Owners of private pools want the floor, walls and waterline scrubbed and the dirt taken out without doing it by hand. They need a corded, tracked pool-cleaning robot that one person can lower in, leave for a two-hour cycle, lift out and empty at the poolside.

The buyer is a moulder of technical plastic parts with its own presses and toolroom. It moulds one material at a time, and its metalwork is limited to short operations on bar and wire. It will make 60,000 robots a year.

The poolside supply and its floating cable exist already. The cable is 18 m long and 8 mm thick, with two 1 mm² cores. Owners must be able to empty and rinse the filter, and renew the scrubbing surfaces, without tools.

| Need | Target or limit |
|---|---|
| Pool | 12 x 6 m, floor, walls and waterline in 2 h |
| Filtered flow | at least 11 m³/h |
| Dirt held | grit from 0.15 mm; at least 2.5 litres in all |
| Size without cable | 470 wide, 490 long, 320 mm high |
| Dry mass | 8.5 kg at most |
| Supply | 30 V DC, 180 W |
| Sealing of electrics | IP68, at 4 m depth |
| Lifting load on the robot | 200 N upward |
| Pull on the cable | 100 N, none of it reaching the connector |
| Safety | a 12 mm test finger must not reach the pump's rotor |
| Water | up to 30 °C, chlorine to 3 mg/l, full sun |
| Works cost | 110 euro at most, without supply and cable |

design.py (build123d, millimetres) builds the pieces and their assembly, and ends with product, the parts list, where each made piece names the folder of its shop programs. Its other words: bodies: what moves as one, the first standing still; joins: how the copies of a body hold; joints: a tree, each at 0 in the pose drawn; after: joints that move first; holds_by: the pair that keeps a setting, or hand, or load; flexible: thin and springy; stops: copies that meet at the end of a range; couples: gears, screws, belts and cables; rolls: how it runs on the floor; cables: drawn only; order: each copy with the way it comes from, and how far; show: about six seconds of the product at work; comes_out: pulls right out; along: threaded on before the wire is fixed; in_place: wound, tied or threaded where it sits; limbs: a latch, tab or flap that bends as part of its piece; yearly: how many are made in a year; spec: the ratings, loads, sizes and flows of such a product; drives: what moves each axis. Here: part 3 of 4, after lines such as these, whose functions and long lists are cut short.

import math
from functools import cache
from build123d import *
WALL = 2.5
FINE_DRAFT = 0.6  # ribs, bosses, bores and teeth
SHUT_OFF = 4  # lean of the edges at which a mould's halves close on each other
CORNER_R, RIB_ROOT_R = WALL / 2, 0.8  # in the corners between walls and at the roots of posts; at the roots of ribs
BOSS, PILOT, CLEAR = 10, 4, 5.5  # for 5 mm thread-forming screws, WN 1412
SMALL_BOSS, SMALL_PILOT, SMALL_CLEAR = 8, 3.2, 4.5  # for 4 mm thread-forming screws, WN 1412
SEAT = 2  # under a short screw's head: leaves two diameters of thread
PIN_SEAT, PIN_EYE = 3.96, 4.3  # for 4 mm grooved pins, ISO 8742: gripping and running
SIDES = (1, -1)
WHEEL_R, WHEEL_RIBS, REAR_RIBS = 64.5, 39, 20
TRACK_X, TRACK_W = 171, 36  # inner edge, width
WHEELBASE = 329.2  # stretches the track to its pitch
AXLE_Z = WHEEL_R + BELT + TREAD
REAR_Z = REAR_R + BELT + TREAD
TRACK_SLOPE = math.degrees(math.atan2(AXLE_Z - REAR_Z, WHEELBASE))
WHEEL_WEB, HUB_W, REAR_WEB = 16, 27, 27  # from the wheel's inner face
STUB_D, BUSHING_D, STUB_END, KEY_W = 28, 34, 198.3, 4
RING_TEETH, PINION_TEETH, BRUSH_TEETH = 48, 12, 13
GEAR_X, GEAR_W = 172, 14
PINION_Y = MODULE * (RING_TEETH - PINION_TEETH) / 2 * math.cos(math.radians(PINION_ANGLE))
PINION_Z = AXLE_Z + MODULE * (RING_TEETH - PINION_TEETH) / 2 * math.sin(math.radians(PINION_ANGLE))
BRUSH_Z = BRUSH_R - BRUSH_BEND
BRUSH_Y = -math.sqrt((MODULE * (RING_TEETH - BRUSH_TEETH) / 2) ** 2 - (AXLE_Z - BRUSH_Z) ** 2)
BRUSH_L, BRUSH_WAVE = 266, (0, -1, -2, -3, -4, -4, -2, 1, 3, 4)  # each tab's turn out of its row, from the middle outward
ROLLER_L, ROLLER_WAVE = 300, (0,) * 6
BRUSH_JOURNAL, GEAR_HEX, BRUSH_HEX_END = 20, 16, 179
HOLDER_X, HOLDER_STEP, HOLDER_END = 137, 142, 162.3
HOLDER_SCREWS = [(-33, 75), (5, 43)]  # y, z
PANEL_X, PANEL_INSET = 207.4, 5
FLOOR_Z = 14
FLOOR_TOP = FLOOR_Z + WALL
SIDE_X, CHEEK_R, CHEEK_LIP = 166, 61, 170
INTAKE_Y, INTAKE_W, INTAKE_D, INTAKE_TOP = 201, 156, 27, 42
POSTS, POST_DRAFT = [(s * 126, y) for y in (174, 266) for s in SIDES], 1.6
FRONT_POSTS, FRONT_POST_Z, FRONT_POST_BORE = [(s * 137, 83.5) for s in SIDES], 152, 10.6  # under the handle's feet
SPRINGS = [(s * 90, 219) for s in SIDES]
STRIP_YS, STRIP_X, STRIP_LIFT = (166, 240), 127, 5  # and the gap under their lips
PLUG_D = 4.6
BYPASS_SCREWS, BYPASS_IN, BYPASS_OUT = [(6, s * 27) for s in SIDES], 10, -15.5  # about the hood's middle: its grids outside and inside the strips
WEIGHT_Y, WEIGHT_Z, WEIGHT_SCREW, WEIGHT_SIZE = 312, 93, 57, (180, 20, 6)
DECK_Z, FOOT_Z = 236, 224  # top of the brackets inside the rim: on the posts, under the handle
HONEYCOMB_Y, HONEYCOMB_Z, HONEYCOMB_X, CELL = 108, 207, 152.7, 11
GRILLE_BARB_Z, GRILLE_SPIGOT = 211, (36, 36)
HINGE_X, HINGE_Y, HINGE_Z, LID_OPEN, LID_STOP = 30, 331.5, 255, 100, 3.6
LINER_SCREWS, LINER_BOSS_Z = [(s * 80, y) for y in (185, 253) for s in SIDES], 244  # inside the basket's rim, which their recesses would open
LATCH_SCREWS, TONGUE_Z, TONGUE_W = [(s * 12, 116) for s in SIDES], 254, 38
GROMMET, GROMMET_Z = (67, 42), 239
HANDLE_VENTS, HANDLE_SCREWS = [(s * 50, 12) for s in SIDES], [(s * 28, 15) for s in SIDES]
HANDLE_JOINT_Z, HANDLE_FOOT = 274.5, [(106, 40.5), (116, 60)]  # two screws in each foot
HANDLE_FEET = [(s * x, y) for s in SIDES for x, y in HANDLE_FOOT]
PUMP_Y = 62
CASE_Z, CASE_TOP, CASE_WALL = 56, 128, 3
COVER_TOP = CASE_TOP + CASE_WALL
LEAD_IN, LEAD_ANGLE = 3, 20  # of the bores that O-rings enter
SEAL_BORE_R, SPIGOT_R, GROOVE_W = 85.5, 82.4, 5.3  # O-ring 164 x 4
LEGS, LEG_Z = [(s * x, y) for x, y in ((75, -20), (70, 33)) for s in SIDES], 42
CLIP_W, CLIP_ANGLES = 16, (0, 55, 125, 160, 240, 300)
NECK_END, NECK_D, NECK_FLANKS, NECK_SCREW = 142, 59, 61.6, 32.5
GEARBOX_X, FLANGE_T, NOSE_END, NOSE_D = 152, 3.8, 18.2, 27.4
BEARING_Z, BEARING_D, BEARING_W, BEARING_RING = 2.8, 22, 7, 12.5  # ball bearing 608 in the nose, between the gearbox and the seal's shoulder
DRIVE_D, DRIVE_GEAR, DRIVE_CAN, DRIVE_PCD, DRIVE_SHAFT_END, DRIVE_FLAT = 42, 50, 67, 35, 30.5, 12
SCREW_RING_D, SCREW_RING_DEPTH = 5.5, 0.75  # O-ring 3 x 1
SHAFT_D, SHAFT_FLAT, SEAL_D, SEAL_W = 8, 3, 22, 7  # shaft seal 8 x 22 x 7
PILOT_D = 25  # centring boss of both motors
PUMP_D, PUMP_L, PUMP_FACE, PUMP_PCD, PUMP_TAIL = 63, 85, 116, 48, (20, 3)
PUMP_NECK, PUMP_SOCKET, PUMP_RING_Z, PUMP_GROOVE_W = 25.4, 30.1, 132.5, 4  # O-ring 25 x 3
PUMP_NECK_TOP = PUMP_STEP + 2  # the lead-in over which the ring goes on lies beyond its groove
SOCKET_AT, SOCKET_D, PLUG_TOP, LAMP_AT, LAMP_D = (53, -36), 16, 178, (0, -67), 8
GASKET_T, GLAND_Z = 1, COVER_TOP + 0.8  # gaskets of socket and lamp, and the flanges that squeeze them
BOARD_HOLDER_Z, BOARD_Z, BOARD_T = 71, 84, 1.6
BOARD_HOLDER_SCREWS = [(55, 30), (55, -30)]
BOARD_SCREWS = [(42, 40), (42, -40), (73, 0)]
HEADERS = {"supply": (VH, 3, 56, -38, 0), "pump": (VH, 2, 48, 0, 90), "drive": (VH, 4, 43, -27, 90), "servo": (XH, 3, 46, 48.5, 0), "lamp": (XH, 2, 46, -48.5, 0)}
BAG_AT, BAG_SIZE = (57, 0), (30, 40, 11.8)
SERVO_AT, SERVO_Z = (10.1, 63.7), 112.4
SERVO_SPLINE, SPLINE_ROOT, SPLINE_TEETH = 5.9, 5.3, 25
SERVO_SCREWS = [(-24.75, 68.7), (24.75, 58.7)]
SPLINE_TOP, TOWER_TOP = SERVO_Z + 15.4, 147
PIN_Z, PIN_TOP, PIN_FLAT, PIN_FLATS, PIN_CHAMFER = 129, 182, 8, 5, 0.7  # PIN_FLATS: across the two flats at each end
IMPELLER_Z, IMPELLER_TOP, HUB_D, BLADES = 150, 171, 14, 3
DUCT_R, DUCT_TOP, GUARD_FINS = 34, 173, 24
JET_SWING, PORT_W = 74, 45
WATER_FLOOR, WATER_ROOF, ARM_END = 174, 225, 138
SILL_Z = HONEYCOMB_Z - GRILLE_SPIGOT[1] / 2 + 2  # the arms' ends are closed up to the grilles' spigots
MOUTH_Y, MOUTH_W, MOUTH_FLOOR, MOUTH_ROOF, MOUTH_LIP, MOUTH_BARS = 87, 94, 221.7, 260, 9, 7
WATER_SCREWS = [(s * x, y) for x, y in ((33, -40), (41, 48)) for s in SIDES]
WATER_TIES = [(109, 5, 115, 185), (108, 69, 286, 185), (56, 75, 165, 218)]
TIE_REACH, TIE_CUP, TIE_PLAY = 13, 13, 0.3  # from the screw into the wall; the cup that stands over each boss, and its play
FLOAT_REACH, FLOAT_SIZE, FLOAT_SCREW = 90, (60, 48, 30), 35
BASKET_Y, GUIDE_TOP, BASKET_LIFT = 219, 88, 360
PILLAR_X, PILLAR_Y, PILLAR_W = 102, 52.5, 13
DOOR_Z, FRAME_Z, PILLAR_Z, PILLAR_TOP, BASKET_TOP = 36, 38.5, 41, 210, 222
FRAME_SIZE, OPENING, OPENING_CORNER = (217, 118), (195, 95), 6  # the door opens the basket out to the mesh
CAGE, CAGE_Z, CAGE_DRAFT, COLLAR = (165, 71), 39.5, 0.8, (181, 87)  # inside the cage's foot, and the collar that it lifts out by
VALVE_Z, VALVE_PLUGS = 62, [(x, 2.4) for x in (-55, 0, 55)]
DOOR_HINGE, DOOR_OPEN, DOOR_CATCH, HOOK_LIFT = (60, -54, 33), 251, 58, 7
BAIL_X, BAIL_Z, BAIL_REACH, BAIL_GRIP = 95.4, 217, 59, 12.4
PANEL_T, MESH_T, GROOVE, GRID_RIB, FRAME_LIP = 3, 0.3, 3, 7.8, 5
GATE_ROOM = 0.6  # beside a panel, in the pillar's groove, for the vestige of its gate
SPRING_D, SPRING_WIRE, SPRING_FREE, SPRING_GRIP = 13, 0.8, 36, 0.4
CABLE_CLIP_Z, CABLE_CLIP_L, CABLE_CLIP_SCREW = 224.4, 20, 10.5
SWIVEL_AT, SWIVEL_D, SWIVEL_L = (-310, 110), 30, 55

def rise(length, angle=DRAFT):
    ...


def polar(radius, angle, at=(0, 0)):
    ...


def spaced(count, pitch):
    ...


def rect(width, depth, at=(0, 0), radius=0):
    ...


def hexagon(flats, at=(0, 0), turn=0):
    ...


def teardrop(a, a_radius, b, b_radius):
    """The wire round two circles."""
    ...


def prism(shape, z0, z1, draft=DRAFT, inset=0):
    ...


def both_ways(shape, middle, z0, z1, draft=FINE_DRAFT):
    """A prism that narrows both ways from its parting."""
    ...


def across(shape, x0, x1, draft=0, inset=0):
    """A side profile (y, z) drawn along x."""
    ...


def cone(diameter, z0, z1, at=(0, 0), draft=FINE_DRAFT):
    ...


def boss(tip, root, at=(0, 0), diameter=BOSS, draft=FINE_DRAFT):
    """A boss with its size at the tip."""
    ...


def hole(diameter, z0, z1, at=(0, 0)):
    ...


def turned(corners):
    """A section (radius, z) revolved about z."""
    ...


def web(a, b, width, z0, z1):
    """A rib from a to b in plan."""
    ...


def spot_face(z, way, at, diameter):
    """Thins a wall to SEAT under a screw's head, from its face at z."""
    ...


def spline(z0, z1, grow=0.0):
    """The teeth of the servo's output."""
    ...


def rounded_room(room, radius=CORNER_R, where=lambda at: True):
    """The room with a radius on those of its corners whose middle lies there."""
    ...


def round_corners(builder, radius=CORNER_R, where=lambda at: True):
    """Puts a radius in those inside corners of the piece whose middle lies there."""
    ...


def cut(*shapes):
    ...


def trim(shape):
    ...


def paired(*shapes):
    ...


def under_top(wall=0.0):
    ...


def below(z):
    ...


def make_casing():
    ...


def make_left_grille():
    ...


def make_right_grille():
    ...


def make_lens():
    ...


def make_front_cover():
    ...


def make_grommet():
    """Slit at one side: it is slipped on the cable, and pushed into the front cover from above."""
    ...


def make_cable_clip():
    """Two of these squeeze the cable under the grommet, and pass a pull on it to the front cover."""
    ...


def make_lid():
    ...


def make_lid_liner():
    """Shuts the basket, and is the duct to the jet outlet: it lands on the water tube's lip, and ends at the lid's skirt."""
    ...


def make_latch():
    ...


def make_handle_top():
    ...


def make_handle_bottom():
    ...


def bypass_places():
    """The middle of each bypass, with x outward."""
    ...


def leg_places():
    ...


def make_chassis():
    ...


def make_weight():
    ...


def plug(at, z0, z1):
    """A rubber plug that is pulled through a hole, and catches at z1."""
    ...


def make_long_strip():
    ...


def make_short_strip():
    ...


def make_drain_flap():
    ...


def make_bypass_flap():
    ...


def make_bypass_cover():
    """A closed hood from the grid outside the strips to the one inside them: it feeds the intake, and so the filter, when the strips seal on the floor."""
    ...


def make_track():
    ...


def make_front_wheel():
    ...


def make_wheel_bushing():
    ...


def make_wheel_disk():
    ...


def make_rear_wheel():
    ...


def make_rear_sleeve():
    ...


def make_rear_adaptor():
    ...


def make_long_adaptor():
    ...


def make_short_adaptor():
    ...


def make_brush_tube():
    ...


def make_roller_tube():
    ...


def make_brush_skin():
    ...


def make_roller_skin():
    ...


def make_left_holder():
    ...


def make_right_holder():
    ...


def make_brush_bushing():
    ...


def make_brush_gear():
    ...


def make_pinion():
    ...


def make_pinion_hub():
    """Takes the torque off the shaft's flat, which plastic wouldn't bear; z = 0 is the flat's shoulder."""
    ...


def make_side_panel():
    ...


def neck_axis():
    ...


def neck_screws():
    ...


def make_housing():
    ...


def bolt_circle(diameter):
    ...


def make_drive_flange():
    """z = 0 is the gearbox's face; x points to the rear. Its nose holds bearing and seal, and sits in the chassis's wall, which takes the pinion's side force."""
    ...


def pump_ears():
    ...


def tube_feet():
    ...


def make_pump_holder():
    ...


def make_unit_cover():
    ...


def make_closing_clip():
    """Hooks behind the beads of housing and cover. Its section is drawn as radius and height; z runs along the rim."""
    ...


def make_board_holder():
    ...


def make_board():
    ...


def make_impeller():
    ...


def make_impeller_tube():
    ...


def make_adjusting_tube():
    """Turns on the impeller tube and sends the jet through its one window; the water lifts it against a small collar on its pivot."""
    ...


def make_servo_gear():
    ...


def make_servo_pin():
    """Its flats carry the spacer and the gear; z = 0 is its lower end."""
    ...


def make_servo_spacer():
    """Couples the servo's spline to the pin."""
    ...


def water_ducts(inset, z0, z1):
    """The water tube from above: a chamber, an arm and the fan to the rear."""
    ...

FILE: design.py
def water_ends(play=0.0):
    """All that lies within the leaning ends of the arms and of the mouth."""
    half, rear = ARM_END + rise(SILL_Z - WATER_FLOOR, SHUT_OFF), MOUTH_Y - 0.9 + rise(MOUTH_ROOF - WATER_FLOOR, SHUT_OFF)
    return prism(rect(2 * half, 200, (0, rear - 100)), WATER_FLOOR, 265, SHUT_OFF, -play)


def water_plan(z1):
    chamber, arm, fan = water_ducts(0, WATER_FLOOR, z1)
    return (chamber + paired(arm) + fan) & water_ends()


def water_room():
    """The ducts, open at their ends, with a radius under the roof."""
    ducts = zip(water_ducts(WALL, WATER_FLOOR, 265), (below(WATER_ROOF - WALL), below(WATER_ROOF - WALL), under_roof(WALL)))
    chamber, arm, fan = (rounded_room(duct & roof, where=lambda at: at.Z > WATER_ROOF - WALL - 0.1) for duct, roof in ducts)
    return chamber + paired(arm) + fan


def under_ramp(drop=0.0):
    """All that lies under the water tube's floor."""
    top = WATER_FLOOR + WALL
    ramp = across([(-80, top), (46, top, 4), (MOUTH_Y + 1, MOUTH_FLOOR, WALL + CORNER_R), (MOUTH_Y + 22, MOUTH_FLOOR), (MOUTH_Y + 22, 100), (-80, 100)], -70, 70, inset=drop)
    x, y, *_ = WATER_TIES[-1]
    fan = [(PORT_W / 2 + WALL + 4, 38), (x - TIE_CUP, y - TIE_CUP), (x + TIE_CUP, y - TIE_CUP), (x + TIE_CUP, MOUTH_Y + 16)]
    return below(top - drop) + (ramp & prism(fan + [(-x, y) for x, y in fan[::-1]], WATER_FLOOR - 5, 230, SHUT_OFF))


def under_roof(drop=0.0):
    """All that lies under the water tube's roof."""
    ramp = across([(-80, WATER_ROOF), (42, WATER_ROOF, 10), (77, MOUTH_ROOF, 12), (120, MOUTH_ROOF), (120, 100), (-80, 100)], -60, 60, inset=drop)
    return below(WATER_ROOF - drop) + ramp


def float_place():
    return Rot(0, 0, 90 + JET_SWING) * Pos(FLOAT_REACH, 0, 0)


def float_screws():
    return [tuple((float_place() * Pos(0, s * FLOAT_SCREW)).position)[:2] for s in SIDES]


def water_ears():
    return [Face(teardrop((x * 0.62, y * 0.62), 11, (x, y), 6.5)) for x, y in WATER_SCREWS]


def water_ties():
    """Each tie's screw, the point where it meets the duct's wall, and the top of its boss."""
    return [((s * x, y), polar(TIE_REACH, 90 + s * (way - 90), (s * x, y)), z) for x, y, way, z in WATER_TIES for s in SIDES]

def tie_bosses(play=0.0):
    return [boss(z, WATER_FLOOR + 1, at, SMALL_BOSS + 2 * play) for at, _, z in water_ties()]


def make_water_floor():
    top = WATER_FLOOR + WALL
    with BuildPart() as floor:
        add([water_plan(240), prism(rect(MOUTH_W - 1.2, 2 * MOUTH_LIP - 6, (0, MOUTH_Y + 3)), 200, 230, FINE_DRAFT)])  # with the lip that the lid liner lands on
        add([prism(teardrop(wall, 11, at, TIE_CUP / 2 + 0.5), WATER_FLOOR, 240, FINE_DRAFT) for at, wall, _ in water_ties()])
        trim(under_ramp())
        add(tie_bosses())
        add(paired(prism(rect(2.4, GRILLE_SPIGOT[0] - 2 * WALL - 0.6, (ARM_END - 1.3, HONEYCOMB_Y - PUMP_Y)), top - 1, SILL_Z, FINE_DRAFT)))  # sills
        round_corners(floor, where=lambda at: ARM_END - 3 < abs(at.X) < ARM_END - 2)
        cut(under_ramp(WALL) - cone(SHAFT_D + 5.4, 210, WATER_FLOOR, SERVO_AT))
        with BuildSketch(Plane.XY.offset(WATER_FLOOR)):
            add(water_ears())
            with Locations(float_place()):
                SlotOverall(2 * FLOAT_SCREW + 11, 13, rotation=90)
        extrude(amount=WALL)
        cut(hole(2 * (DUCT_R + 5.6), WATER_FLOOR, top), cone(SHAFT_D + 0.5, WATER_FLOOR, 210, SERVO_AT) & under_ramp(WALL))
        cut(*[hole(CLEAR, WATER_FLOOR, top, at) for at in WATER_SCREWS], *[hole(SMALL_CLEAR, WATER_FLOOR, top, at) for at in float_screws()])
        cut(*[cone(SMALL_PILOT, z, WATER_FLOOR, at) for at, _, z in water_ties()])
    return floor.part


def make_water_tube():
    low = WATER_FLOOR + WALL
    with BuildPart() as shell:
        add(water_plan(265) & under_roof())
        round_corners(shell, where=lambda at: at.Y < 0)
        add(prism(rect(MOUTH_W - 2, 2.2, (0, MOUTH_Y - 2.2)), MOUTH_ROOF - 1, 275, FINE_DRAFT) & (Pos(0, -PUMP_Y) * under_top(WALL + 0.3)))  # shuts the gap under the lid
        round_corners(shell, where=lambda at: abs(at.X) < 1 and at.Z > MOUTH_ROOF - 1 and at.Y < MOUTH_Y - 2.2)
        with BuildSketch(Plane.XY.offset(low)):
            add(water_ears())
        extrude(amount=WALL)
        round_corners(shell, where=lambda at: abs(at.Z - low - WALL) < 0.1)
        add([boss(z + WALL, WATER_FLOOR, at, TIE_CUP) + web(at, wall, WALL + 0.5, WATER_FLOOR, z + WALL) for at, wall, z in water_ties()])
        round_corners(shell, RIB_ROOT_R, lambda at: any(math.dist((at.X, at.Y), screw) < TIE_REACH for screw, *_ in water_ties()))
        bars = [prism(rect(2.4, 5, (x, MOUTH_Y - 4)), MOUTH_ROOF, MOUTH_FLOOR - 10, FINE_DRAFT) for x in spaced(MOUTH_BARS, (MOUTH_W - 2 * WALL) / (MOUTH_BARS + 1))]  # keep fingers from the impeller
        cut(water_room() - bars)
        cut(under_ramp())
        cut(hole(6, WATER_ROOF - WALL, WATER_ROOF), *[hole(CLEAR, low, low + WALL, at) for at in WATER_SCREWS])
        cut(*tie_bosses(TIE_PLAY), *[hole(SMALL_CLEAR, z, z + WALL, at) for at, _, z in water_ties()])
    return shell.part


def make_float():
    with BuildPart() as foam:
        add(prism(rect(*FLOAT_SIZE[:2], radius=5), WATER_FLOOR, WATER_FLOOR - FLOAT_SIZE[2]))
        fillet(foam.edges().group_by(Axis.Z)[0], CORNER_R)
    return foam.part


def make_float_housing():
    box, low = rect(*FLOAT_SIZE[:2], radius=5), WATER_FLOOR - FLOAT_SIZE[2]
    ends = [(0, s * FLOAT_SCREW) for s in SIDES]
    with BuildPart() as housing:
        add(prism(box, WATER_FLOOR, low - 2, inset=-2.2))
        fillet(housing.edges().group_by(Axis.Z)[0], CORNER_R + 2)
        with BuildSketch(Plane.XY.offset(WATER_FLOOR)):
            SlotOverall(2 * FLOAT_SCREW + 11, 13, rotation=90)
        extrude(amount=-2)
        add([cone(SMALL_BOSS, WATER_FLOOR, WATER_FLOOR - 10.5, at) for at in ends])
        round_corners(housing, 1, lambda at: abs(at.X) < 1 and abs(at.Y) < FLOAT_SIZE[1] / 2 + 3)
        cut(rounded_room(prism(box, WATER_FLOOR, low, inset=-0.2), where=lambda at: at.Z < low + 1), *[cone(SMALL_PILOT, WATER_FLOOR, WATER_FLOOR - 10.5, at) for at in ends])
        with BuildSketch(Plane.XY.offset(low)):  # drain holes
            with GridLocations(26, 0, 2, 1):
                Circle(5)
        extrude(amount=-2, mode=Mode.SUBTRACT)
    return housing.part


# Filter basket
def pillar_places():
    return [(a * PILLAR_X, b * PILLAR_Y) for a, b in ((-1, -1), (1, -1), (1, 1), (-1, 1))]


def knuckle(x, width, y, z, root):
    """A hinge lug about y and z that reaches to the height root."""
    end = z + math.copysign(4.5, z - root)
    return across([(y - 4.7, root), (y - 4.5, end, 4.4), (y + 4.5, end, 4.4), (y + 4.7, root)], x - 5, x + 5) & prism(rect(width, 14, (x, y)), root, end, FINE_DRAFT)


def door_bore(diameter):
    return Plane.YZ * hole(diameter, DOOR_HINGE[0] - 8, 130, DOOR_HINGE[1:])


def bail_bore(diameter):
    return Plane.YZ * hole(diameter, BAIL_X - 6, 130, (0, BAIL_Z))


def frame_lips(z0, z1):
    """Behind the top and bottom edges of the filter panels, from pillar to pillar."""
    behind = (PANEL_T + MESH_T) / 2 + 1.3
    return [Rot(0, 0, a) * prism(rect(2 * span - PILLAR_W - 0.6, 2.2, (0, reach + behind)), z0, z1, 2) for a, span, reach in zip(range(0, 360, 90), (PILLAR_X, PILLAR_Y) * 2, (PILLAR_Y, PILLAR_X) * 2)]


def make_lower_frame():
    x, y = (size / 2 for size in OPENING)
    half = [(x - OPENING_CORNER, -y), (x, OPENING_CORNER - y), (x, y - OPENING_CORNER), (x - OPENING_CORNER, y)]
    with BuildPart() as frame:
        with BuildSketch(Plane.XY.offset(FRAME_Z)):
            RectangleRounded(*FRAME_SIZE, 3)
            Polygon(*half, *[(-a, b) for a, b in half[::-1]], align=None, mode=Mode.SUBTRACT)
            with Locations(*pillar_places()):
                Circle(SMALL_CLEAR / 2, mode=Mode.SUBTRACT)
        extrude(amount=PILLAR_Z - FRAME_Z)
        add(frame_lips(PILLAR_Z, PILLAR_Z + FRAME_LIP))
        add(paired(knuckle(DOOR_HINGE[0], 4, *DOOR_HINGE[1:], FRAME_Z)))
        add(prism(rect(22, 2.8, (0, FRAME_SIZE[1] / 2 - 1.4)), PILLAR_Z, DOOR_CATCH, FINE_DRAFT))  # keeper of the door's hook
        cut(*paired(door_bore(PIN_SEAT)), *[spot_face(FRAME_Z, 1, at, SMALL_BOSS) for at in pillar_places()])
    return frame.part


def sleeve_pockets():
    """The inside of the door's sleeve: the part that fits over the intake, and a blind part for the valve's plugs."""
    plans = [rect(INTAKE_W + 0.4, INTAKE_D + 0.4, (0, INTAKE_Y - BASKET_Y), 4), rect(INTAKE_W + 0.4, 9, (0, VALVE_PLUGS[0][1]), 4)]
    return [prism(plan, DOOR_Z, VALVE_Z - 2.2) for plan in plans]


def hook_window():
    return prism(rect(11.2, 6, (0, FRAME_SIZE[1] / 2 + 0.8)), DOOR_CATCH + 0.1, DOOR_Z, -SHUT_OFF)


def make_door():
    x, y, z = DOOR_HINGE
    rear = FRAME_SIZE[1] / 2 + 0.3
    arm = [(rear, DOOR_Z), (rear + 2.4, DOOR_Z), (rear + 2, DOOR_CATCH + 8), (rear + 0.35, DOOR_CATCH + 8)]
    barb = [(rear + 1, DOOR_CATCH), (rear + 1, DOOR_CATCH + 7), (rear - 1.8, DOOR_CATCH + 1), (rear - 1.8, DOOR_CATCH)]
    half = [(93.5, y), (PILLAR_X, y + 8.5), (PILLAR_X, rear - 13.8), (89.2, rear - 1), (15, rear - 1), (12.5, rear + 1)]
    with BuildPart() as door:
        add(prism(half + [(-a, *rest) for a, *rest in half[::-1]], DOOR_Z, FRAME_Z, 0))
        add(prism(rect(INTAKE_W + 0.4, INTAKE_D + 11.6, (0, INTAKE_Y - BASKET_Y + 5.6), 4), FRAME_Z, VALVE_Z, inset=-2.2))
        add([across(arm, -14, 14) & prism(rect(26, 12, (0, rear)), DOOR_Z, DOOR_CATCH + 9, FINE_DRAFT), across(barb, -5.4, 5.4)])  # the hook
        cut(hook_window())
        add(paired(*[knuckle(x + s * 3.9, 3.2, y, z, DOOR_Z + 1) for s in SIDES]))
        cut(*sleeve_pockets(), prism(rect(INTAKE_W - 8, INTAKE_D - 4, (0, INTAKE_Y - BASKET_Y), 3), VALVE_Z - 3, VALVE_Z, 0))
        cut(*[hole(PLUG_D, VALVE_Z - 3, VALVE_Z, at) for at in VALVE_PLUGS])
        cut(*paired(prism(rect(4.6, 12.6, (x, y)), DOOR_Z - 1, FRAME_Z, 0), door_bore(PIN_EYE)))
    return door.part


def make_valve():
    """A flap that the inflow lifts; z points down from its seat."""
    with BuildPart() as valve:
        with BuildSketch():
            with Locations((0, INTAKE_Y - BASKET_Y + 5)):
                RectangleRounded(INTAKE_W + 2, INTAKE_D + 14, 4)
        extrude(amount=-1.5)
        add([plug(at, -1, 2.2) for at in VALVE_PLUGS])
    return valve.part


def cage_body(wall, top=PILLAR_TOP + WALL + 2):
    return prism(rect(*CAGE, radius=6), CAGE_Z, top, -CAGE_DRAFT, -wall)


def make_coarse_filter():
    """Hangs by its rim in the upper frame, and lifts out by its two finger windows, which lays the mesh open for rinsing."""
    seat = PILLAR_TOP + WALL
    rows = [(PILLAR_Z + PILLAR_TOP) / 2 + z for z in spaced(3, 53)]
    with BuildPart() as cage:
        add([cage_body(2), prism(rect(*COLLAR, radius=11), seat, seat + 2, 0, 0.5)])
        cut(cage_body(0))
        with BuildSketch(Plane.XZ):
            with Locations(*[(x, z) for x in spaced(15, 10) for z in rows]):
                Rectangle(7, 48)
            with Locations((0, rows[-1])):
                Rectangle(27, 48)
        extrude(amount=PILLAR_Y, both=True, mode=Mode.SUBTRACT)
        with BuildSketch(Plane.YZ):
            with Locations(*[(y, z) for y in spaced(5, 10) for z in rows]):
                Rectangle(7, 48)
        extrude(amount=PILLAR_X, both=True, mode=Mode.SUBTRACT)
    return cage.part


def pillar_section():
    a, b, c = PILLAR_W / 2, PILLAR_W / 2 - GROOVE, (PANEL_T + MESH_T) / 2 + 0.15
    return [(-a, 2 - a), (2 - a, -a), (a, -a), (a, -c), (b, -c), (b, c), (a, c), (a, a), (c, a), (c, b), (-c, b), (-c, a), (-a, a)]


def make_pillar():
    with BuildPart() as pillar:
        with BuildSketch():
            Polygon(*pillar_section(), align=None)
            Circle(SMALL_PILOT / 2, mode=Mode.SUBTRACT)
        extrude(amount=PILLAR_TOP - PILLAR_Z)
    return pillar.part


def panel_size(span):
    return 2 * span - PILLAR_W + 2 * (GROOVE - GATE_ROOM), PILLAR_TOP - PILLAR_Z - 0.4


def filter_grid(span, columns):
    """Carries the mesh on its flat side. Deep ribs on the other take the suction to the frames' lips and the pillars."""
    width, height = panel_size(span)
    across_pitch, up_pitch = (width - 11) / columns, (height - 11) / 3
    with BuildPart() as grid:
        with BuildSketch():
            Rectangle(width, height)
            with GridLocations(across_pitch, up_pitch, columns, 3):
                RectangleRounded(across_pitch - 3, up_pitch - 3, 2, mode=Mode.SUBTRACT)
        extrude(amount=PANEL_T)
        add([prism(rect(2.4, height - 2 * FRAME_LIP - 1, (x, 0)), PANEL_T, GRID_RIB) for x in spaced(columns - 1, across_pitch)])
        add([prism(rect(width - 2 * GROOVE - 1, 2.4, (0, y)), PANEL_T, GRID_RIB) for y in spaced(2, up_pitch)])
    return grid.part


def make_long_grid():
    return filter_grid(PILLAR_X, 7)


def make_short_grid():
    return filter_grid(PILLAR_Y, 3)


def filter_mesh(span):
    with BuildPart() as mesh:
        Box(*panel_size(span), MESH_T, align=(Align.CENTER, Align.CENTER, Align.MAX))
    return mesh.part


def make_long_mesh():
    return filter_mesh(PILLAR_X)


def make_short_mesh():
    return filter_mesh(PILLAR_Y)


def make_upper_frame():
    top = PILLAR_TOP + WALL
    with BuildPart() as frame:
        with BuildSketch(Plane.XY.offset(PILLAR_TOP)):
            RectangleRounded(*FRAME_SIZE, 3)
            with Locations(*pillar_places()):
                Circle(SMALL_CLEAR / 2, mode=Mode.SUBTRACT)
        extrude(amount=WALL)
        add([prism(rect(*COLLAR, radius=11), top, BASKET_TOP, FINE_DRAFT, -WALL), *paired(knuckle(BAIL_X + 3.8, 3, 0, BAIL_Z, top)), *frame_lips(PILLAR_TOP, PILLAR_TOP - FRAME_LIP)])
        cut(prism(rect(*COLLAR, radius=11), top, BASKET_TOP, -FINE_DRAFT), cage_body(2.3, top + 1), *paired(bail_bore(PIN_SEAT)), *[spot_face(top, -1, at, SMALL_BOSS) for at in pillar_places()])
    return frame.part


def make_bail():
    low, top = BAIL_Z - 4.4, BAIL_Z + 4.4
    grip = BAIL_REACH - BAIL_GRIP
    with BuildPart() as bail:
        add(both_ways(rect(2 * BAIL_X + 3.8, BAIL_REACH + 20, (0, BAIL_REACH / 2 - 10), 5), BAIL_Z, low, top))
        trim(across([(-4.2, low, 4.1), (BAIL_REACH + 1, low), (BAIL_REACH + 1, top), (-4.2, top, 4.1)], -100, 100))
        gap = rect(2 * BAIL_X - 3.8, grip + 20, (0, grip / 2 - 10), 1.5)
        cut(prism(gap, BAIL_Z, top, -FINE_DRAFT), prism(gap, BAIL_Z, low, -FINE_DRAFT))
        cut(*[prism(rect(17, BAIL_GRIP - 4.2, (x, BAIL_REACH - BAIL_GRIP / 2), 3), top, low + 2) for x in spaced(10, 18.8)])
        cut(*paired(bail_bore(PIN_EYE)))
    return bail.part


def make_spring():
    with BuildPart() as spring:
        with BuildSketch():
            Circle(SPRING_D / 2)
            Circle(SPRING_D / 2 - SPRING_WIRE, mode=Mode.SUBTRACT)
        extrude(amount=DOOR_Z - FLOOR_TOP)
    return spring.part


# Bought parts
def make_screw(diameter, length):
    """A pan-head thread-forming screw, WN 1412."""
    r, head = diameter / 2, 0.83 * diameter
    with BuildPart() as screw:
        add(turned([(0, -length), (0.2 * r, -length), (r, 1.6 * r - length), (r, 0), (1.9 * r, 0), (1.9 * r, head, 0.33 * diameter), (0, head)]))
        with BuildSketch(Plane.XY.offset(head)):
            Rectangle(diameter, diameter / 5)
            Rectangle(diameter / 5, diameter)
        extrude(amount=-head / 2, mode=Mode.SUBTRACT)
    return screw.part


def make_countersunk_screw():
    with BuildPart() as screw:  # M3 x 8
        add(turned([(0, -8), (1.2, -8), (1.5, -7.7), (1.5, -1.86), (3.36, 0), (0, 0)]))
        cut(prism(hexagon(2), 0, -1.3, 0))
    return screw.part


def make_flanged_screw():
    with BuildPart() as screw:  # M3 x 10
        add(turned([(0, -10), (1.2, -10), (1.5, -9.7), (1.5, 0), (3.45, 0), (3.45, 0.7), (2.6, 0.7), (2, 1.4), (1.2, 1.65), (0, 1.65)]))
        cut(prism(hexagon(2), 1.65, 0.5, 0))
    return screw.part


def make_inner_ring():
    with BuildPart() as ring:
        add(turned(rect((BEARING_RING - SHAFT_D) / 2, BEARING_W, ((BEARING_RING + SHAFT_D) / 4, BEARING_W / 2))))
    return ring.part


def make_outer_ring():
    inner, outer = BEARING_RING / 2 + 0.3, BEARING_D / 2
    with BuildPart() as ring:
        add(turned([(inner, 0), (outer - 0.3, 0), (outer, 0.3), (outer, BEARING_W - 0.3), (outer - 0.3, BEARING_W), (inner, BEARING_W)]))
    return ring.part


def make_hinge_pin():
    with BuildPart() as pin:  # ISO 8742 4 x 12; the grooves at its middle, which swell it to 4.25, are left plain
        Cylinder(2, 12, align=(Align.CENTER, Align.CENTER, Align.MIN))
        chamfer(pin.edges().filter_by(GeomType.CIRCLE), 0.4)
    return pin.part


def make_o_ring(bore, cord):
    with BuildPart() as ring:
        Torus((bore + cord) / 2, cord / 2)
    return ring.part


def make_shaft_seal():
    """Two lips, with grease between them."""
    r, h = SHAFT_D / 2, (SEAL_D - SHAFT_D) / 2
    ring = [(0.93, 0), (1, 0.1), (1, 0.9), (0.93, 1), (0.76, 1), (0.72, 0.95), (0.72, 0.28)]
    lip = [(0.3, 0.28), (0.25, 0.42), (0.4, 0.62), (0.36, 0.88), (0.3, 0.95), (0.23, 0.95), (0, 0.72), (0.2, 0.34), (0.2, 0.22), (0, 0.1), (0.03, 0.04), (0.22, 0.04), (0.26, 0)]
    with BuildPart() as seal:
        add(turned([(r + a * h, b * SEAL_W) for a, b in ring + lip]))
    return seal.part


def motor_front(diameter, length, pitch_circle):
    with BuildPart() as front:
        Cylinder(diameter / 2, length, align=(Align.CENTER, Align.CENTER, Align.MAX))
        chamfer(front.edges().filter_by(GeomType.CIRCLE), 0.5)
        Cylinder(PILOT_D / 2, 2.5, align=(Align.CENTER, Align.CENTER, Align.MIN))
        cut(hole(SHAFT_D + 0.2, 3, -8), *[hole(3, 0, -8, at) for at in bolt_circle(pitch_circle)])
    return front.part


def motor_shaft(end, flat):
    with BuildPart() as shaft:
        add(turned([(0, -8), (SHAFT_D / 2, -8), (SHAFT_D / 2, end - 0.7), (SHAFT_D / 2 - 0.7, end), (0, end)]))
        cut(prism(rect(2, SHAFT_D, (SHAFT_FLAT + 1, 0)), end, end - flat, 0), hole(3, end, end - 8))
    return shaft.part


def make_gearbox():
    return motor_front(DRIVE_D, DRIVE_GEAR, DRIVE_PCD)


def make_drive_motor():
    end = -DRIVE_GEAR - DRIVE_CAN
    with BuildPart() as motor:
        add(turned([(0, -DRIVE_GEAR), (DRIVE_D / 2 - 0.1, -DRIVE_GEAR), (DRIVE_D / 2 - 0.1, end, 1.2), (6.5, end), (6.5, end - 2), (0, end - 2)]))
        with Locations((0, 0, end - 2.5)), GridLocations(0, 28, 1, 2):
            Box(3.8, 0.5, 7)  # terminals
    return motor.part


def make_drive_shaft():
    return motor_shaft(DRIVE_SHAFT_END, DRIVE_FLAT)


def make_pump_motor():
    with BuildPart() as motor:
        add([motor_front(PUMP_D, PUMP_L, PUMP_PCD), hole(PUMP_TAIL[0], -PUMP_L, -PUMP_L - PUMP_TAIL[1])])
        with Locations((PUMP_D / 2, 0, -6)), GridLocations(0, 6, 1, 2):
            Box(7, 0.5, 4.8)  # terminals
    return motor.part


def make_pump_shaft():
    return motor_shaft(IMPELLER_TOP - 3 - PUMP_FACE, 19)


def make_servo_case():
    """A standard servo; z = 0 is the underside of its ears."""
    middle = (-10.1, 0)
    with BuildPart() as case:
        add([prism(rect(40.4, 20, middle, 1), -26.7, 10, 0), prism(rect(54.5, 20, middle, 1.6), 0, 2.5, 0), hole(13, 10, 11.6), hole(10, 10, 11.6, (-8, 0))])
        cut(hole(SERVO_SPLINE + 0.4, 11.6, 9.6), *[hole(4.4, 0, 2.5, at[:2]) for at in rect(49.5, 10, middle)])
    return case.part


def make_servo_output():
    with BuildPart() as output:
        add([hole(SERVO_SPLINE, 9.6, 11.8), spline(11.8, SPLINE_TOP - SERVO_Z)])
        cut(hole(3, SPLINE_TOP - SERVO_Z, 10.6))
    return output.part


def make_socket():
    """A sealed three-pin panel socket; z = 0 is its flange's underside."""
    with BuildPart() as socket:
        add(turned([(0, -12), (SOCKET_D / 2, -12), (SOCKET_D / 2, 0), (11, 0), (11, 3), (9, 3), (9, 16), (6.5, 16), (6.5, 5), (0, 5)]))
        add([hole(1.6, -12, -16, polar(4, 120 * k)) for k in range(3)])
    return socket.part


def panel_nut(diameter, flats, height):
    with BuildPart() as nut:
        with BuildSketch():
            RegularPolygon(flats / 2, 6, major_radius=False)
            Circle(diameter / 2, mode=Mode.SUBTRACT)
        extrude(amount=-height)
    return nut.part


def gasket(bore, diameter):
    with BuildPart() as washer:
        with BuildSketch():
            Circle(diameter / 2)
            Circle(bore / 2, mode=Mode.SUBTRACT)
        extrude(amount=GASKET_T)
    return washer.part


def make_socket_gasket():
    return gasket(SOCKET_D, 22)


def make_lamp_gasket():
    return gasket(LAMP_D, 10)


def make_socket_nut():
    return panel_nut(SOCKET_D, 20, 4)


def make_cable_plug():
    top = PLUG_TOP - GLAND_Z
    with BuildPart() as body:
        add(turned([(0, 5), (6.4, 5), (6.4, 16), (9, 16), (9, 6), (11, 6), (11, 21, 1), (9, 21), (9, 33), (5.5, top), (0, top)]))
        with PolarLocations(11, 12):
            add(hole(1.6, 8, 19), mode=Mode.SUBTRACT)
    return body.part


def make_lamp():
    with BuildPart() as lamp:
        add(turned([(0, -18), (LAMP_D / 2, -18), (LAMP_D / 2, 0), (5, 0), (5, 1), (4.5, 1.5), (2.5, 1.5), (2.5, 2.5, 0.9), (0, 2.5)]))
        add([hole(1.3, -18, -22, (s * 1.6, 0)) for s in SIDES])
    return lamp.part


def make_lamp_nut():
    return panel_nut(LAMP_D, 10, 2)


def header_size(lead):
    """Ways, pitch, length, width and height."""
    (pitch, ends, width, height), ways, *_ = HEADERS[lead]
    return ways, pitch, (ways - 1) * pitch + ends, width, height


def make_header(lead):
    ways, pitch, length, width, height = header_size(lead)
    with BuildPart() as header:
        Box(length, width, height, align=(Align.CENTER, Align.CENTER, Align.MIN))
        add([hole(0.3 * pitch, 0, -3.4, (x, 0)) for x in spaced(ways, pitch)])
        cut(prism(rect(length - 1.6, width - 1.6), 2, height, 0), prism(rect(2, 2, (0, width / 2)), 3, height, 0))
    return header.part


def make_lead_plug(lead):
    ways, pitch, length, width, height = header_size(lead)
    with BuildPart() as housing:
        add([prism(rect(length - 1.58, width - 1.58), 2, height + 3, 0), prism(rect(1.8, 1.4, (0, width / 2 - 0.8)), 3, height + 3, 0)])  # with its key
        cut(*[hole(pitch / 2, height + 3, height, (x, 0)) for x in spaced(ways, pitch)])
    return housing.part


def make_desiccant():
    with BuildPart() as bag:
        Box(*BAG_SIZE, align=(Align.CENTER, Align.CENTER, Align.MIN))
        fillet(bag.edges(), 4)
    return bag.part


def make_swivel_half(bore):
    """One half of the cable swivel; the half with the bore turns on the other's spigot."""
    r = SWIVEL_D / 2
    joint = [(0, 10), (8.1, 10), (8.1, 0.2)] if bore else [(0, -10), (8, -10), (8, 0.2)]
    with BuildPart() as half:
        add(turned(joint + [(r, 0.2, 1), (r, 30, 20), (6, SWIVEL_L), (0, SWIVEL_L)]))
    return half.part


# Places
def axle(side, x, y, z, turn=0.0):
    """A place on an axis across the robot, with z outward and x turned up from the rear."""
    return Location(Plane((side * x, y, z), x_dir=(0, *polar(1, turn)), z_dir=(side, 0, 0)))


def hung(x, y, z):
    """The place of a screw that is driven upward."""
    return Location((x, y, z), (180, 0, 0))


def meshing(y, z, teeth):
    """The turn at which a small gear meshes with the ring of the front wheel."""
    toward = math.degrees(math.atan2(z - AXLE_Z, y))
    return toward + (WHEEL_TURN - toward) * RING_TEETH / teeth


def header_place(lead):
    *_, x, y, turn = HEADERS[lead]
    return UNIT * Location((x, y, BOARD_Z + BOARD_T), turn)


def filter_places(along_x):
    """Where the filter panels stand, with the mesh inward."""
    middle, offset = (PILLAR_Z + PILLAR_TOP) / 2, (MESH_T - PANEL_T) / 2
    turns, reach = ((0, 180), PILLAR_Y) if along_x else ((90, 270), PILLAR_X)
    return [BASKET * Rot(0, 0, a) * Pos(0, -reach - offset, middle) * Rot(90, 0, 0) for a in turns]


HERE, UNIT, BASKET = Location(), Pos(0, PUMP_Y, 0), Pos(0, BASKET_Y, 0)
WHEEL_TURN = 180 - TRACK_SLOPE + 180 / WHEEL_RIBS
ROLLER_TURN = 270 + 180 / REAR_RIBS - TRACK_SLOPE
BRUSH_TURN, PINION_TURN = meshing(BRUSH_Y, BRUSH_Z, BRUSH_TEETH), meshing(PINION_Y, PINION_Z, PINION_TEETH)
DRIVE = axle(-1, GEARBOX_X, PINION_Y, PINION_Z)
SERVO = UNIT * Pos(*SERVO_AT, SERVO_Z)
CABLE_CLIP = [Location(Plane((*GROMMET, CABLE_CLIP_Z), x_dir=(*polar(s, 90 - JET_SWING), 0), z_dir=(*polar(s, -JET_SWING), 0))) for s in SIDES]
SWIVEL = Pos(*SWIVEL_AT, SWIVEL_D / 2)

if __name__ == "__main__":
    screw_12, screw_16, screw_10, board_screw = make_screw(5, 12), make_screw(5, 16), make_screw(4, 10), make_screw(2.9, 9.5)
    small_screw_12, screw_ring, cable_clip = make_screw(4, 12), make_o_ring(3, 1), make_cable_clip()
    countersunk, hinge_pin, shaft_seal = make_countersunk_screw(), make_hinge_pin(), make_shaft_seal()
    track, side_panel, front_wheel, rear_wheel = make_track(), make_side_panel(), make_front_wheel(), make_rear_wheel()
    wheel_bushing, wheel_disk, rear_sleeve, rear_adaptor, brush_bushing = make_wheel_bushing(), make_wheel_disk(), make_rear_sleeve(), make_rear_adaptor(), make_brush_bushing()
    long_strip, short_strip, bypass_flap, bypass_cover, spring = make_long_strip(), make_short_strip(), make_bypass_flap(), make_bypass_cover(), make_spring()
    pillar, long_grid, short_grid, long_mesh, short_mesh = make_pillar(), make_long_grid(), make_short_grid(), make_long_mesh(), make_short_mesh()
    clip, flanged_screw = make_closing_clip(), make_flanged_screw()
    assembly = Compound(children=[
        HERE * make_chassis(),  # Chassis-1
        HERE * make_casing(),  # Casing-1
        HERE * make_front_cover(),  # Front cover-1
        HERE * make_lid(),  # Lid-1
        HERE * make_lid_liner(),  # Lid liner-1
        HERE * make_latch(),  # Latch-1
        HERE * make_lens(),  # Lens-1
        HERE * make_left_grille(),  # Left grille-1
        HERE * make_right_grille(),  # Right grille-1
        HERE * make_handle_top(),  # Handle top-1
        HERE * make_handle_bottom(),  # Handle bottom-1
        Pos(*GROMMET, GROMMET_Z) * make_grommet(),  # Grommet-1
        *[place * cable_clip for place in CABLE_CLIP],  # Cable clip
        *[place * Pos(-CABLE_CLIP_SCREW, 0, 3) * small_screw_12 for place in CABLE_CLIP],  # Cable clip screw
        *[axle(s, HINGE_X - 6, HINGE_Y, HINGE_Z) * hinge_pin for s in SIDES],  # Lid pin
        *[hung(*at, LINER_BOSS_Z - SEAT) * screw_12 for at in LINER_SCREWS],  # Liner screw
        *[hung(*at, TONGUE_Z + 0.1) * screw_10 for at in LATCH_SCREWS],  # Latch screw
        *[hung(*at, HANDLE_JOINT_Z - 2) * screw_10 for at in HANDLE_SCREWS],  # Handle screw
        *[hung(*at, FOOT_Z - WALL) * screw_16 for at in HANDLE_FEET],  # Handle foot screw
        *[Pos(*at, DECK_Z + WALL) * screw_16 for at in POSTS[:2]],  # Cover screw
        *[Pos(*at, DECK_Z) * screw_16 for at in POSTS[2:]],  # Casing screw
        *[hung(*at, FRONT_POST_Z - WALL) * screw_16 for at in FRONT_POSTS],  # Front post screw

        Pos(0, WEIGHT_Y, WEIGHT_Z) * make_weight(),  # Rear weight-1
        *[Pos(s * WEIGHT_SCREW, WEIGHT_Y, WEIGHT_Z + WEIGHT_SIZE[2]) * screw_16 for s in SIDES],  # Weight screw
        HERE * make_drain_flap(),  # Drain flap-1
        *[Location((0, y, FLOOR_Z), turn) * long_strip for y, turn in zip(STRIP_YS, (180, 0))],  # Long strip
        *[Location((s * STRIP_X, sum(STRIP_YS) / 2, FLOOR_Z), -90 * s) * short_strip for s in SIDES],  # Short strip
        *[place * Pos(0, 0, FLOOR_TOP) * bypass_flap for place in bypass_places()],  # Bypass flap
        *[place * Pos(0, 0, FLOOR_TOP + 1.5) * bypass_cover for place in bypass_places()],  # Bypass cover
        *[place * hung(*at, FLOOR_Z) * screw_16 for place in bypass_places() for at in BYPASS_SCREWS],  # Bypass screw
        *[Pos(*at, FLOOR_TOP) * spring for at in SPRINGS],  # Basket spring

        *[Location(Plane.YZ.offset(s * (TRACK_X + TRACK_W / 2))) * track for s in SIDES],  # Track
        *[axle(s, PANEL_X, 0, AXLE_Z, -TRACK_SLOPE) * side_panel for s in SIDES],  # Side panel
        *[axle(s, TRACK_X, 0, AXLE_Z, WHEEL_TURN) * front_wheel for s in SIDES],  # Front wheel
        *[axle(s, SIDE_X, 0, AXLE_Z, 90) * wheel_bushing for s in SIDES],  # Wheel bushing
        *[axle(s, STUB_END, 0, AXLE_Z, 90) * wheel_disk for s in SIDES],  # Wheel disk
        *[axle(s, STUB_END + WALL, 0, AXLE_Z) * screw_16 for s in SIDES],  # Front wheel screw
        axle(1, 0, WHEELBASE, REAR_Z, ROLLER_TURN) * make_roller_tube(),  # Roller tube-1
        axle(1, 0, WHEELBASE, REAR_Z, ROLLER_TURN) * make_roller_skin(),  # Roller skin-1
        *[axle(s, ROLLER_L / 2, WHEELBASE, REAR_Z, ROLLER_TURN) * rear_adaptor for s in SIDES],  # Rear adaptor
        *[axle(s, SIDE_X - 2, WHEELBASE, REAR_Z) * rear_sleeve for s in SIDES],  # Rear sleeve
        *[axle(s, TRACK_X, WHEELBASE, REAR_Z, ROLLER_TURN) * rear_wheel for s in SIDES],  # Rear wheel
        *[axle(s, TRACK_X + REAR_WEB + WALL, WHEELBASE, REAR_Z) * screw_16 for s in SIDES],  # Rear wheel screw
        axle(1, 0, BRUSH_Y, BRUSH_Z, BRUSH_TURN) * make_brush_tube(),  # Brush tube-1
        axle(1, 0, BRUSH_Y, BRUSH_Z, BRUSH_TURN) * make_brush_skin(),  # Brush skin-1
        axle(1, BRUSH_L / 2, BRUSH_Y, BRUSH_Z, BRUSH_TURN) * make_short_adaptor(),  # Short adaptor-1
        axle(-1, BRUSH_L / 2, BRUSH_Y, BRUSH_Z, BRUSH_TURN) * make_long_adaptor(),  # Long adaptor-1
        Location(Plane.YZ) * make_left_holder(),  # Left holder-1
        Location(Plane.YZ) * make_right_holder(),  # Right holder-1
        *[axle(s, HOLDER_X, BRUSH_Y, BRUSH_Z) * brush_bushing for s in SIDES],  # Brush bushing
        *[axle(s, SIDE_X, *at) * screw_16 for s in SIDES for at in HOLDER_SCREWS],  # Holder screw
        axle(-1, GEAR_X, BRUSH_Y, BRUSH_Z, BRUSH_TURN) * make_brush_gear(),  # Brush gear-1

        axle(-1, BRUSH_HEX_END + 2.4, BRUSH_Y, BRUSH_Z) * screw_16,  # Brush gear screw-1

        UNIT * make_housing(),  # Motor housing-1
        *[hung(*at, LEG_Z - SEAT) * screw_12 for at in leg_places()],  # Housing screw
        DRIVE * make_gearbox(),  # Gearbox-1
        DRIVE * make_drive_motor(),  # Drive motor-1
        axle(-1, GEARBOX_X, PINION_Y, PINION_Z, PINION_TURN) * make_drive_shaft(),  # Drive shaft-1
        DRIVE * make_drive_flange(),  # Drive flange-1
        *[DRIVE * Pos(*at, FLANGE_T) * flanged_screw for at in bolt_circle(DRIVE_PCD)],  # Gearbox screw
        *[DRIVE * Pos(*at, FLANGE_T - SCREW_RING_DEPTH / 2) * screw_ring for at in bolt_circle(DRIVE_PCD)],  # Screw O-ring
        DRIVE * Pos(0, 0, BEARING_Z) * make_outer_ring(),  # Drive bearing-1
        DRIVE * Pos(0, 0, BEARING_Z) * make_inner_ring(),  # Drive bearing ring-1
        DRIVE * Pos(0, 0, NOSE_END - SEAL_W - 0.3) * shaft_seal,  # Drive seal-1
        axle(-1, NECK_END - LEAD_IN - GROOVE_W / 2, PINION_Y, PINION_Z) * make_o_ring(47, 4),  # Drive O-ring-1
        *[axle(-1, NECK_END + SEAT, PUMP_Y + y, z) * screw_12 for y, z in neck_screws()],  # Flange screw
        axle(-1, GEARBOX_X + DRIVE_SHAFT_END - DRIVE_FLAT, PINION_Y, PINION_Z, PINION_TURN) * make_pinion_hub(),  # Pinion hub-1
        axle(-1, GEAR_X, PINION_Y, PINION_Z, PINION_TURN) * make_pinion(),  # Pinion-1
        axle(-1, GEAR_X + GEAR_W, PINION_Y, PINION_Z) * countersunk,  # Pinion screw-1
        UNIT * Pos(*BAG_AT, CASE_Z + CASE_WALL) * make_desiccant(),  # Desiccant-1
        UNIT * make_board_holder(),  # Board holder-1
        *[UNIT * Pos(*at, BOARD_HOLDER_Z + WALL) * small_screw_12 for at in BOARD_HOLDER_SCREWS],  # Board holder screw
        UNIT * Pos(0, 0, BOARD_Z) * make_board(),  # Board-1
        *[UNIT * Pos(*at, BOARD_Z + BOARD_T) * board_screw for at in BOARD_SCREWS],  # Board screw
        header_place("supply") * make_header("supply"),  # Supply header-1
        header_place("supply") * make_lead_plug("supply"),  # Supply plug-1
        header_place("pump") * make_header("pump"),  # Power header-1
        header_place("pump") * make_lead_plug("pump"),  # Power plug-1
        header_place("drive") * make_header("drive"),  # Drive header-1
        header_place("drive") * make_lead_plug("drive"),  # Drive plug-1
        header_place("servo") * make_header("servo"),  # Signal header-1
        header_place("servo") * make_lead_plug("servo"),  # Signal plug-1
        header_place("lamp") * make_header("lamp"),  # Lamp header-1
        header_place("lamp") * make_lead_plug("lamp"),  # Lamp plug-1
        UNIT * make_unit_cover(),  # Unit cover-1
        UNIT * Pos(0, 0, CASE_TOP - GROOVE_W / 2) * make_o_ring(164, 4),  # Cover O-ring-1
        *[UNIT * Rot(0, 0, a) * Location(Plane.XZ) * clip for a in CLIP_ANGLES],  # Closing clip
        UNIT * Pos(0, 0, PUMP_FACE) * make_pump_motor(),  # Pump motor-1
        UNIT * Pos(0, 0, PUMP_FACE) * make_pump_shaft(),  # Pump shaft-1
        UNIT * make_pump_holder(),  # Pump holder-1
        *[UNIT * Pos(*at, PUMP_FACE + WALL) * countersunk for at in bolt_circle(PUMP_PCD)],  # Pump screw
        UNIT * Pos(0, 0, PUMP_NECK_TOP - SEAL_W - 0.3) * shaft_seal,  # Pump seal-1
        UNIT * Pos(0, 0, PUMP_RING_Z) * make_o_ring(25, 3),  # Pump O-ring-1
        *[UNIT * hung(*at, PUMP_FACE + WALL - SEAT) * screw_10 for at in pump_ears()],  # Pump holder screw
        SERVO * make_servo_case(),  # Servo-1
        SERVO * make_servo_output(),  # Servo output-1
        *[UNIT * hung(*at, SERVO_Z) * small_screw_12 for at in SERVO_SCREWS],  # Servo screw
        UNIT * Pos(*SERVO_AT) * make_servo_spacer(),  # Servo spacer-1
        UNIT * Pos(*SERVO_AT, PIN_Z) * make_servo_pin(),  # Servo pin-1
        UNIT * Pos(*SERVO_AT, TOWER_TOP - SEAL_W - 0.3) * shaft_seal,  # Servo seal-1
        UNIT * Pos(*SERVO_AT) * make_servo_gear(),  # Servo gear-1
        UNIT * Pos(*SOCKET_AT, GLAND_Z) * make_socket(),  # Socket-1
        UNIT * Pos(*SOCKET_AT, COVER_TOP) * make_socket_gasket(),  # Socket gasket-1
        UNIT * Pos(*SOCKET_AT, CASE_TOP) * make_socket_nut(),  # Socket nut-1
        UNIT * Pos(*SOCKET_AT, GLAND_Z) * make_cable_plug(),  # Cable plug-1
        UNIT * Pos(*LAMP_AT, GLAND_Z) * make_lamp(),  # Status lamp-1
        UNIT * Pos(*LAMP_AT, COVER_TOP) * make_lamp_gasket(),  # Lamp gasket-1
        UNIT * Pos(*LAMP_AT, CASE_TOP) * make_lamp_nut(),  # Lamp nut-1
        UNIT * make_impeller(),  # Impeller-1
        UNIT * Pos(0, 0, IMPELLER_TOP) * countersunk,  # Impeller screw-1
        UNIT * make_impeller_tube(),  # Impeller tube-1
        *[UNIT * Pos(*at, IMPELLER_Z + SEAT) * screw_12 for at in tube_feet()],  # Impeller tube screw
        UNIT * make_adjusting_tube(),  # Adjusting tube-1
        UNIT * make_water_floor(),  # Water tube floor-1
        UNIT * make_water_tube(),  # Water tube-1
        *[UNIT * Pos(*at, WATER_FLOOR + 2 * WALL) * screw_16 for at in WATER_SCREWS],  # Water tube screw
        *[UNIT * Pos(*at, z + WALL) * small_screw_12 for at, _, z in water_ties()],  # Water floor screw
        UNIT * float_place() * make_float(),  # Float-1
        UNIT * float_place() * make_float_housing(),  # Float housing-1
        *[UNIT * Pos(*at, WATER_FLOOR + WALL) * small_screw_12 for at in float_screws()],  # Float screw

        BASKET * make_lower_frame(),  # Lower frame-1
        BASKET * make_upper_frame(),  # Upper frame-1
        *[BASKET * Location((*at, PILLAR_Z), 90 * k) * pillar for k, at in enumerate(pillar_places())],  # Pillar
        *[BASKET * hung(*at, PILLAR_Z - SEAT) * screw_10 for at in pillar_places()],  # Lower frame screw
        *[BASKET * Pos(*at, PILLAR_TOP + SEAT) * screw_10 for at in pillar_places()],  # Upper frame screw
        *[place * long_grid for place in filter_places(True)],  # Long grid
        *[place * long_mesh for place in filter_places(True)],  # Long mesh
        *[place * short_grid for place in filter_places(False)],  # Short grid
        *[place * short_mesh for place in filter_places(False)],  # Short mesh
        BASKET * make_coarse_filter(),  # Coarse filter-1
        BASKET * make_bail(),  # Basket handle-1
        *[axle(s, BAIL_X - 4.6, BASKET_Y, BAIL_Z) * hinge_pin for s in SIDES],  # Basket handle pin
        BASKET * make_door(),  # Basket door-1
        BASKET * Location((0, 0, VALVE_Z), (0, 180, 0)) * make_valve(),  # Valve-1
        *[axle(s, DOOR_HINGE[0] - 6, BASKET_Y + DOOR_HINGE[1], DOOR_HINGE[2]) * hinge_pin for s in SIDES],  # Door pin

        SWIVEL * Rot(90, 0, 0) * make_swivel_half(False),  # Swivel body-1
        SWIVEL * Rot(-90, 0, 0) * make_swivel_half(True),  # Swivel cap-1
    ])


# The product
UP, DOWN, LEFT, RIGHT, FRONT, REAR = [0, 0, 1], [0, 0, -1], [1, 0, 0], [-1, 0, 0], [0, -1, 0], [0, 1, 0]
BLACK, ORANGE, DARK, GREY, LIGHT, WHITE = (f"{c} plastic" for c in ("#38383b", "#f5a81c", "#2e3032", "#8d8f93", "#c4c4c8", "#eeeeea"))
POM, FILLED = "acetal (POM)", "PP-GF30"
MADE = {
    ("ASA", BLACK): ["Casing", "Handle top", "Handle bottom"],
    ("ASA", ORANGE): ["Front cover", "Lid", "Lid liner", "Left grille", "Right grille"],
    ("ASA", DARK): ["Chassis", "Impeller tube", "Water tube floor", "Water tube", "Float housing"],
    ("PP", GREY): ["Side panel"],
    ("PC", "smoked clear"): ["Lens"],
    ("PP", DARK): ["Bypass cover", "Coarse filter"],
    ("PP", LIGHT): ["Lower frame", "Upper frame", "Basket door", "Basket handle"],
    ("PVC", LIGHT): ["Pillar", "Brush tube", "Roller tube"],
    (FILLED, DARK): ["Motor housing", "Unit cover", "Drive flange", "Pump holder", "Long grid", "Short grid"],
    ("PA6-GF30", DARK): ["Impeller"],
    (POM, LIGHT): ["Latch"],
    (POM, DARK): ["Front wheel", "Rear wheel", "Left holder", "Right holder", "Rear adaptor", "Long adaptor", "Short adaptor", "Wheel disk", "Adjusting tube"],
    (POM, WHITE): ["Wheel bushing", "Rear sleeve", "Brush bushing", "Brush gear", "Pinion", "Closing clip", "Servo gear", "Servo spacer", "Board holder", "Cable clip"],
    ("TPU", "#c2c2c6 rubber"): ["Track"],
    ("TPE", "#a6a6aa rubber"): ["Brush skin", "Roller skin"],
    ("TPE", "black rubber"): ["Long strip", "Short strip", "Drain flap", "Valve"],
    ("rubber EPDM", "black rubber"): ["Grommet", "Bypass flap"],
    ("foam", "white foam"): ["Float"],
    ("stainless steel 316", "stainless steel"): ["Rear weight", "Servo pin", "Pinion hub"],
    ("stainless steel 304", "stainless steel"): ["Basket spring"],
    ("FR4", "green"): ["Board"],
}
STANDARD = {
    "TAPPING 5x12": ["Liner screw", "Housing screw", "Flange screw", "Impeller tube screw"],
    "TAPPING 5x16": ["Handle foot screw", "Cover screw", "Casing screw", "Front post screw", "Weight screw", "Bypass screw", "Front wheel screw", "Rear wheel screw", "Holder screw", "Brush gear screw", "Water tube screw"],
    "TAPPING 4x10": ["Latch screw", "Handle screw", "Pump holder screw", "Lower frame screw", "Upper frame screw"],
    "TAPPING 4x12": ["Cable clip screw", "Board holder screw", "Servo screw", "Float screw", "Water floor screw"],
    "TAPPING 2.9x9.5": ["Board screw"],
    "ISO10642 M3x8": ["Pinion screw", "Pump screw", "Impeller screw"],  # with a locking patch on the thread
}
GEAR_MOTOR = "planetary gear motor 42 mm, 24 V, 110 rpm, 2.7 N m, 2.8 A, stainless shaft"
PUMP_MOTOR = "brushed DC motor 63 x 85, 24 V, 75 W, 2800 rpm, 0.25 N m, 4 A, stainless shaft, with thermal cut-out"
SERVO_UNIT = "hobby servo standard 60 g, digital, 270 deg, 2 N m, 25-tooth spline"
PANEL_SOCKET, LAMP_UNIT = "sealed panel socket M16, 3 pins, 10 A, IP68", "panel indicator lamp 8 mm, LED, 24 V DC, blue, IP68"
CONNECTORS = {"supply": "Supply", "pump": "Power", "drive": "Drive", "servo": "Signal", "lamp": "Lamp"}
SOLDERED, PLUGGED = ([f"{name} {part}-1" for name in CONNECTORS.values()] for part in ("header", "plug"))
SWIVEL_UNIT = "sealed cable swivel with slip ring, 2 poles, 30 V, 10 A"


def bought(name, material, finish, grams, *threads):
    return {"bought": name, "material": material, "finish": finish, "grams": grams, **({"threads": list(threads)} if threads else {})}


def thread(d, pitch, z0, z1, at=(0, 0), male=False):
    return {"male": male, "d": d, "pitch": pitch, "from": [*at, z0], "to": [*at, z1]}


def copies(name, count=2, first=1):
    return [f"{name}-{k}" for k in range(first, first + count)]


def put(names, way, travel):
    return {"put": names if isinstance(names, list) else [names], "from": list(way), "travel": travel}


def group(name, first, *steps):
    return {"group": name, "steps": [{"put": first if isinstance(first, list) else [first]}, *steps]}


def both_sides(name, travel, count=1):
    return [put(copies(name, count), LEFT, travel), put(copies(name, count, count + 1), RIGHT, travel)]


def hinge(name, on, moves, at, axis, **more):
    return {"name": name, "type": "hinge", "on": on, "moves": moves, "at": list(at), "axis": axis, **more}


def lead(d, finish, start, leaving, points, end, arriving):
    """A wire inside the motor unit, through points about the pump's axis."""
    route = [start, *points, end]
    ways = [leaving, *[tuple((Vector(b) - Vector(a)).normalized() + (Vector(c) - Vector(b)).normalized()) for a, b, c in zip(route, route[1:], route[2:])], arriving]
    return {"d": d, "finish": finish, "through": [["frame", [x, PUMP_Y + y, z], [round(v, 3) for v in way]] for (x, y, z), way in zip(route, ways)]}


def plug_top(name, way):
    """Where a wire enters its plug: way is -1 at the first pin and 1 at the last."""
    ways, pitch, _, _, height = header_size(name)
    *_, x, y, turn = HEADERS[name]
    return *polar(way * (ways - 1) * pitch / 2, turn, (x, y)), BOARD_Z + BOARD_T + height + 3


def beside(points, shift, times):
    return [tuple(v + times * step for v, step in zip(point, shift)) for point in points]


def motor_leads():
    """The leads from the cover lie in loops, long enough to be plugged in with the cover held clear of the housing."""
    supply = [(58, -29, 109), (68, -12, 114), (71, 10, 116), (64, 30, 116), (54, 36, 115), (48, 27, 114), (54, 8, 113), (58, -14, 109), (56, -29, 105)]
    pump = [(46, 9, 105), (38, 28, 104), (18, 42, 99), (-8, 43, 92), (-17, 42, 99), (-8, 41, 107), (18, 39, 108), (38, 22, 110), (44, 9, 110)]
    lamp = [(-8, -66, 102), (-30, -61, 101), (-39, -57, 108), (-30, -56, 116), (0, -57, 116), (30, -58, 110), (42, -53, 103)]
    servo = [(28, 59, 84), (22, 54, 74), (0, 56, 68), (-24, 55, 68), (-31, 53, 74), (-22, 50, 80), (10, 49, 81), (29, 51, 94), (39, 50, 103)]
    leads = []
    for s, finish in zip(SIDES, ("red plastic", "black plastic")):
        leads.append(lead(2.2, finish, (*polar(4, 240 if s > 0 else 0, SOCKET_AT), GLAND_Z - 16), DOWN, beside(supply, (-0.8, 0, 1.2), s), plug_top("supply", -s), DOWN))
        leads.append(lead(1.9, finish, plug_top("pump", -s), UP, beside(pump, (0.7, 0.7, 0.7), s), (PUMP_D / 2 + 3.5, -3 * s, PUMP_FACE - 6), RIGHT))
        leads.append(lead(1.7, finish, plug_top("drive", -s), UP, [(36, -31 - 4 * s, 106), (0, -43 - 2 * s, 96 - 9 * s)], (-30.5, neck_axis()[0] - 1.9, PINION_Z - 14 * s), (-0.7, 0.7, 0)))
        leads.append(lead(1.3, finish, (-1.6 * s, LAMP_AT[1], GLAND_Z - 22), DOWN, beside(lamp, (0, -0.8, 0), s), plug_top("lamp", s), DOWN))
    for k, finish in zip((-1, 0, 1), ("brown plastic", "red plastic", "orange plastic")):
        leads.append(lead(1.2, finish, (SERVO_AT[0] + 10.1, SERVO_AT[1] + 1.3 * k, SERVO_Z - 22.7), LEFT, beside(servo, (0.6, 1.3, 0), k), plug_top("servo", k), DOWN))
    return leads


SLACK_LOOP = [([79, 18.5, 204], [1, -0.3, 0]), ([105, 11, 174], DOWN), ([86, 26.5, 147], [-1, 0.8, 0]), ([*GROMMET, 174], UP)]  # behind the clip: no pull reaches the plug
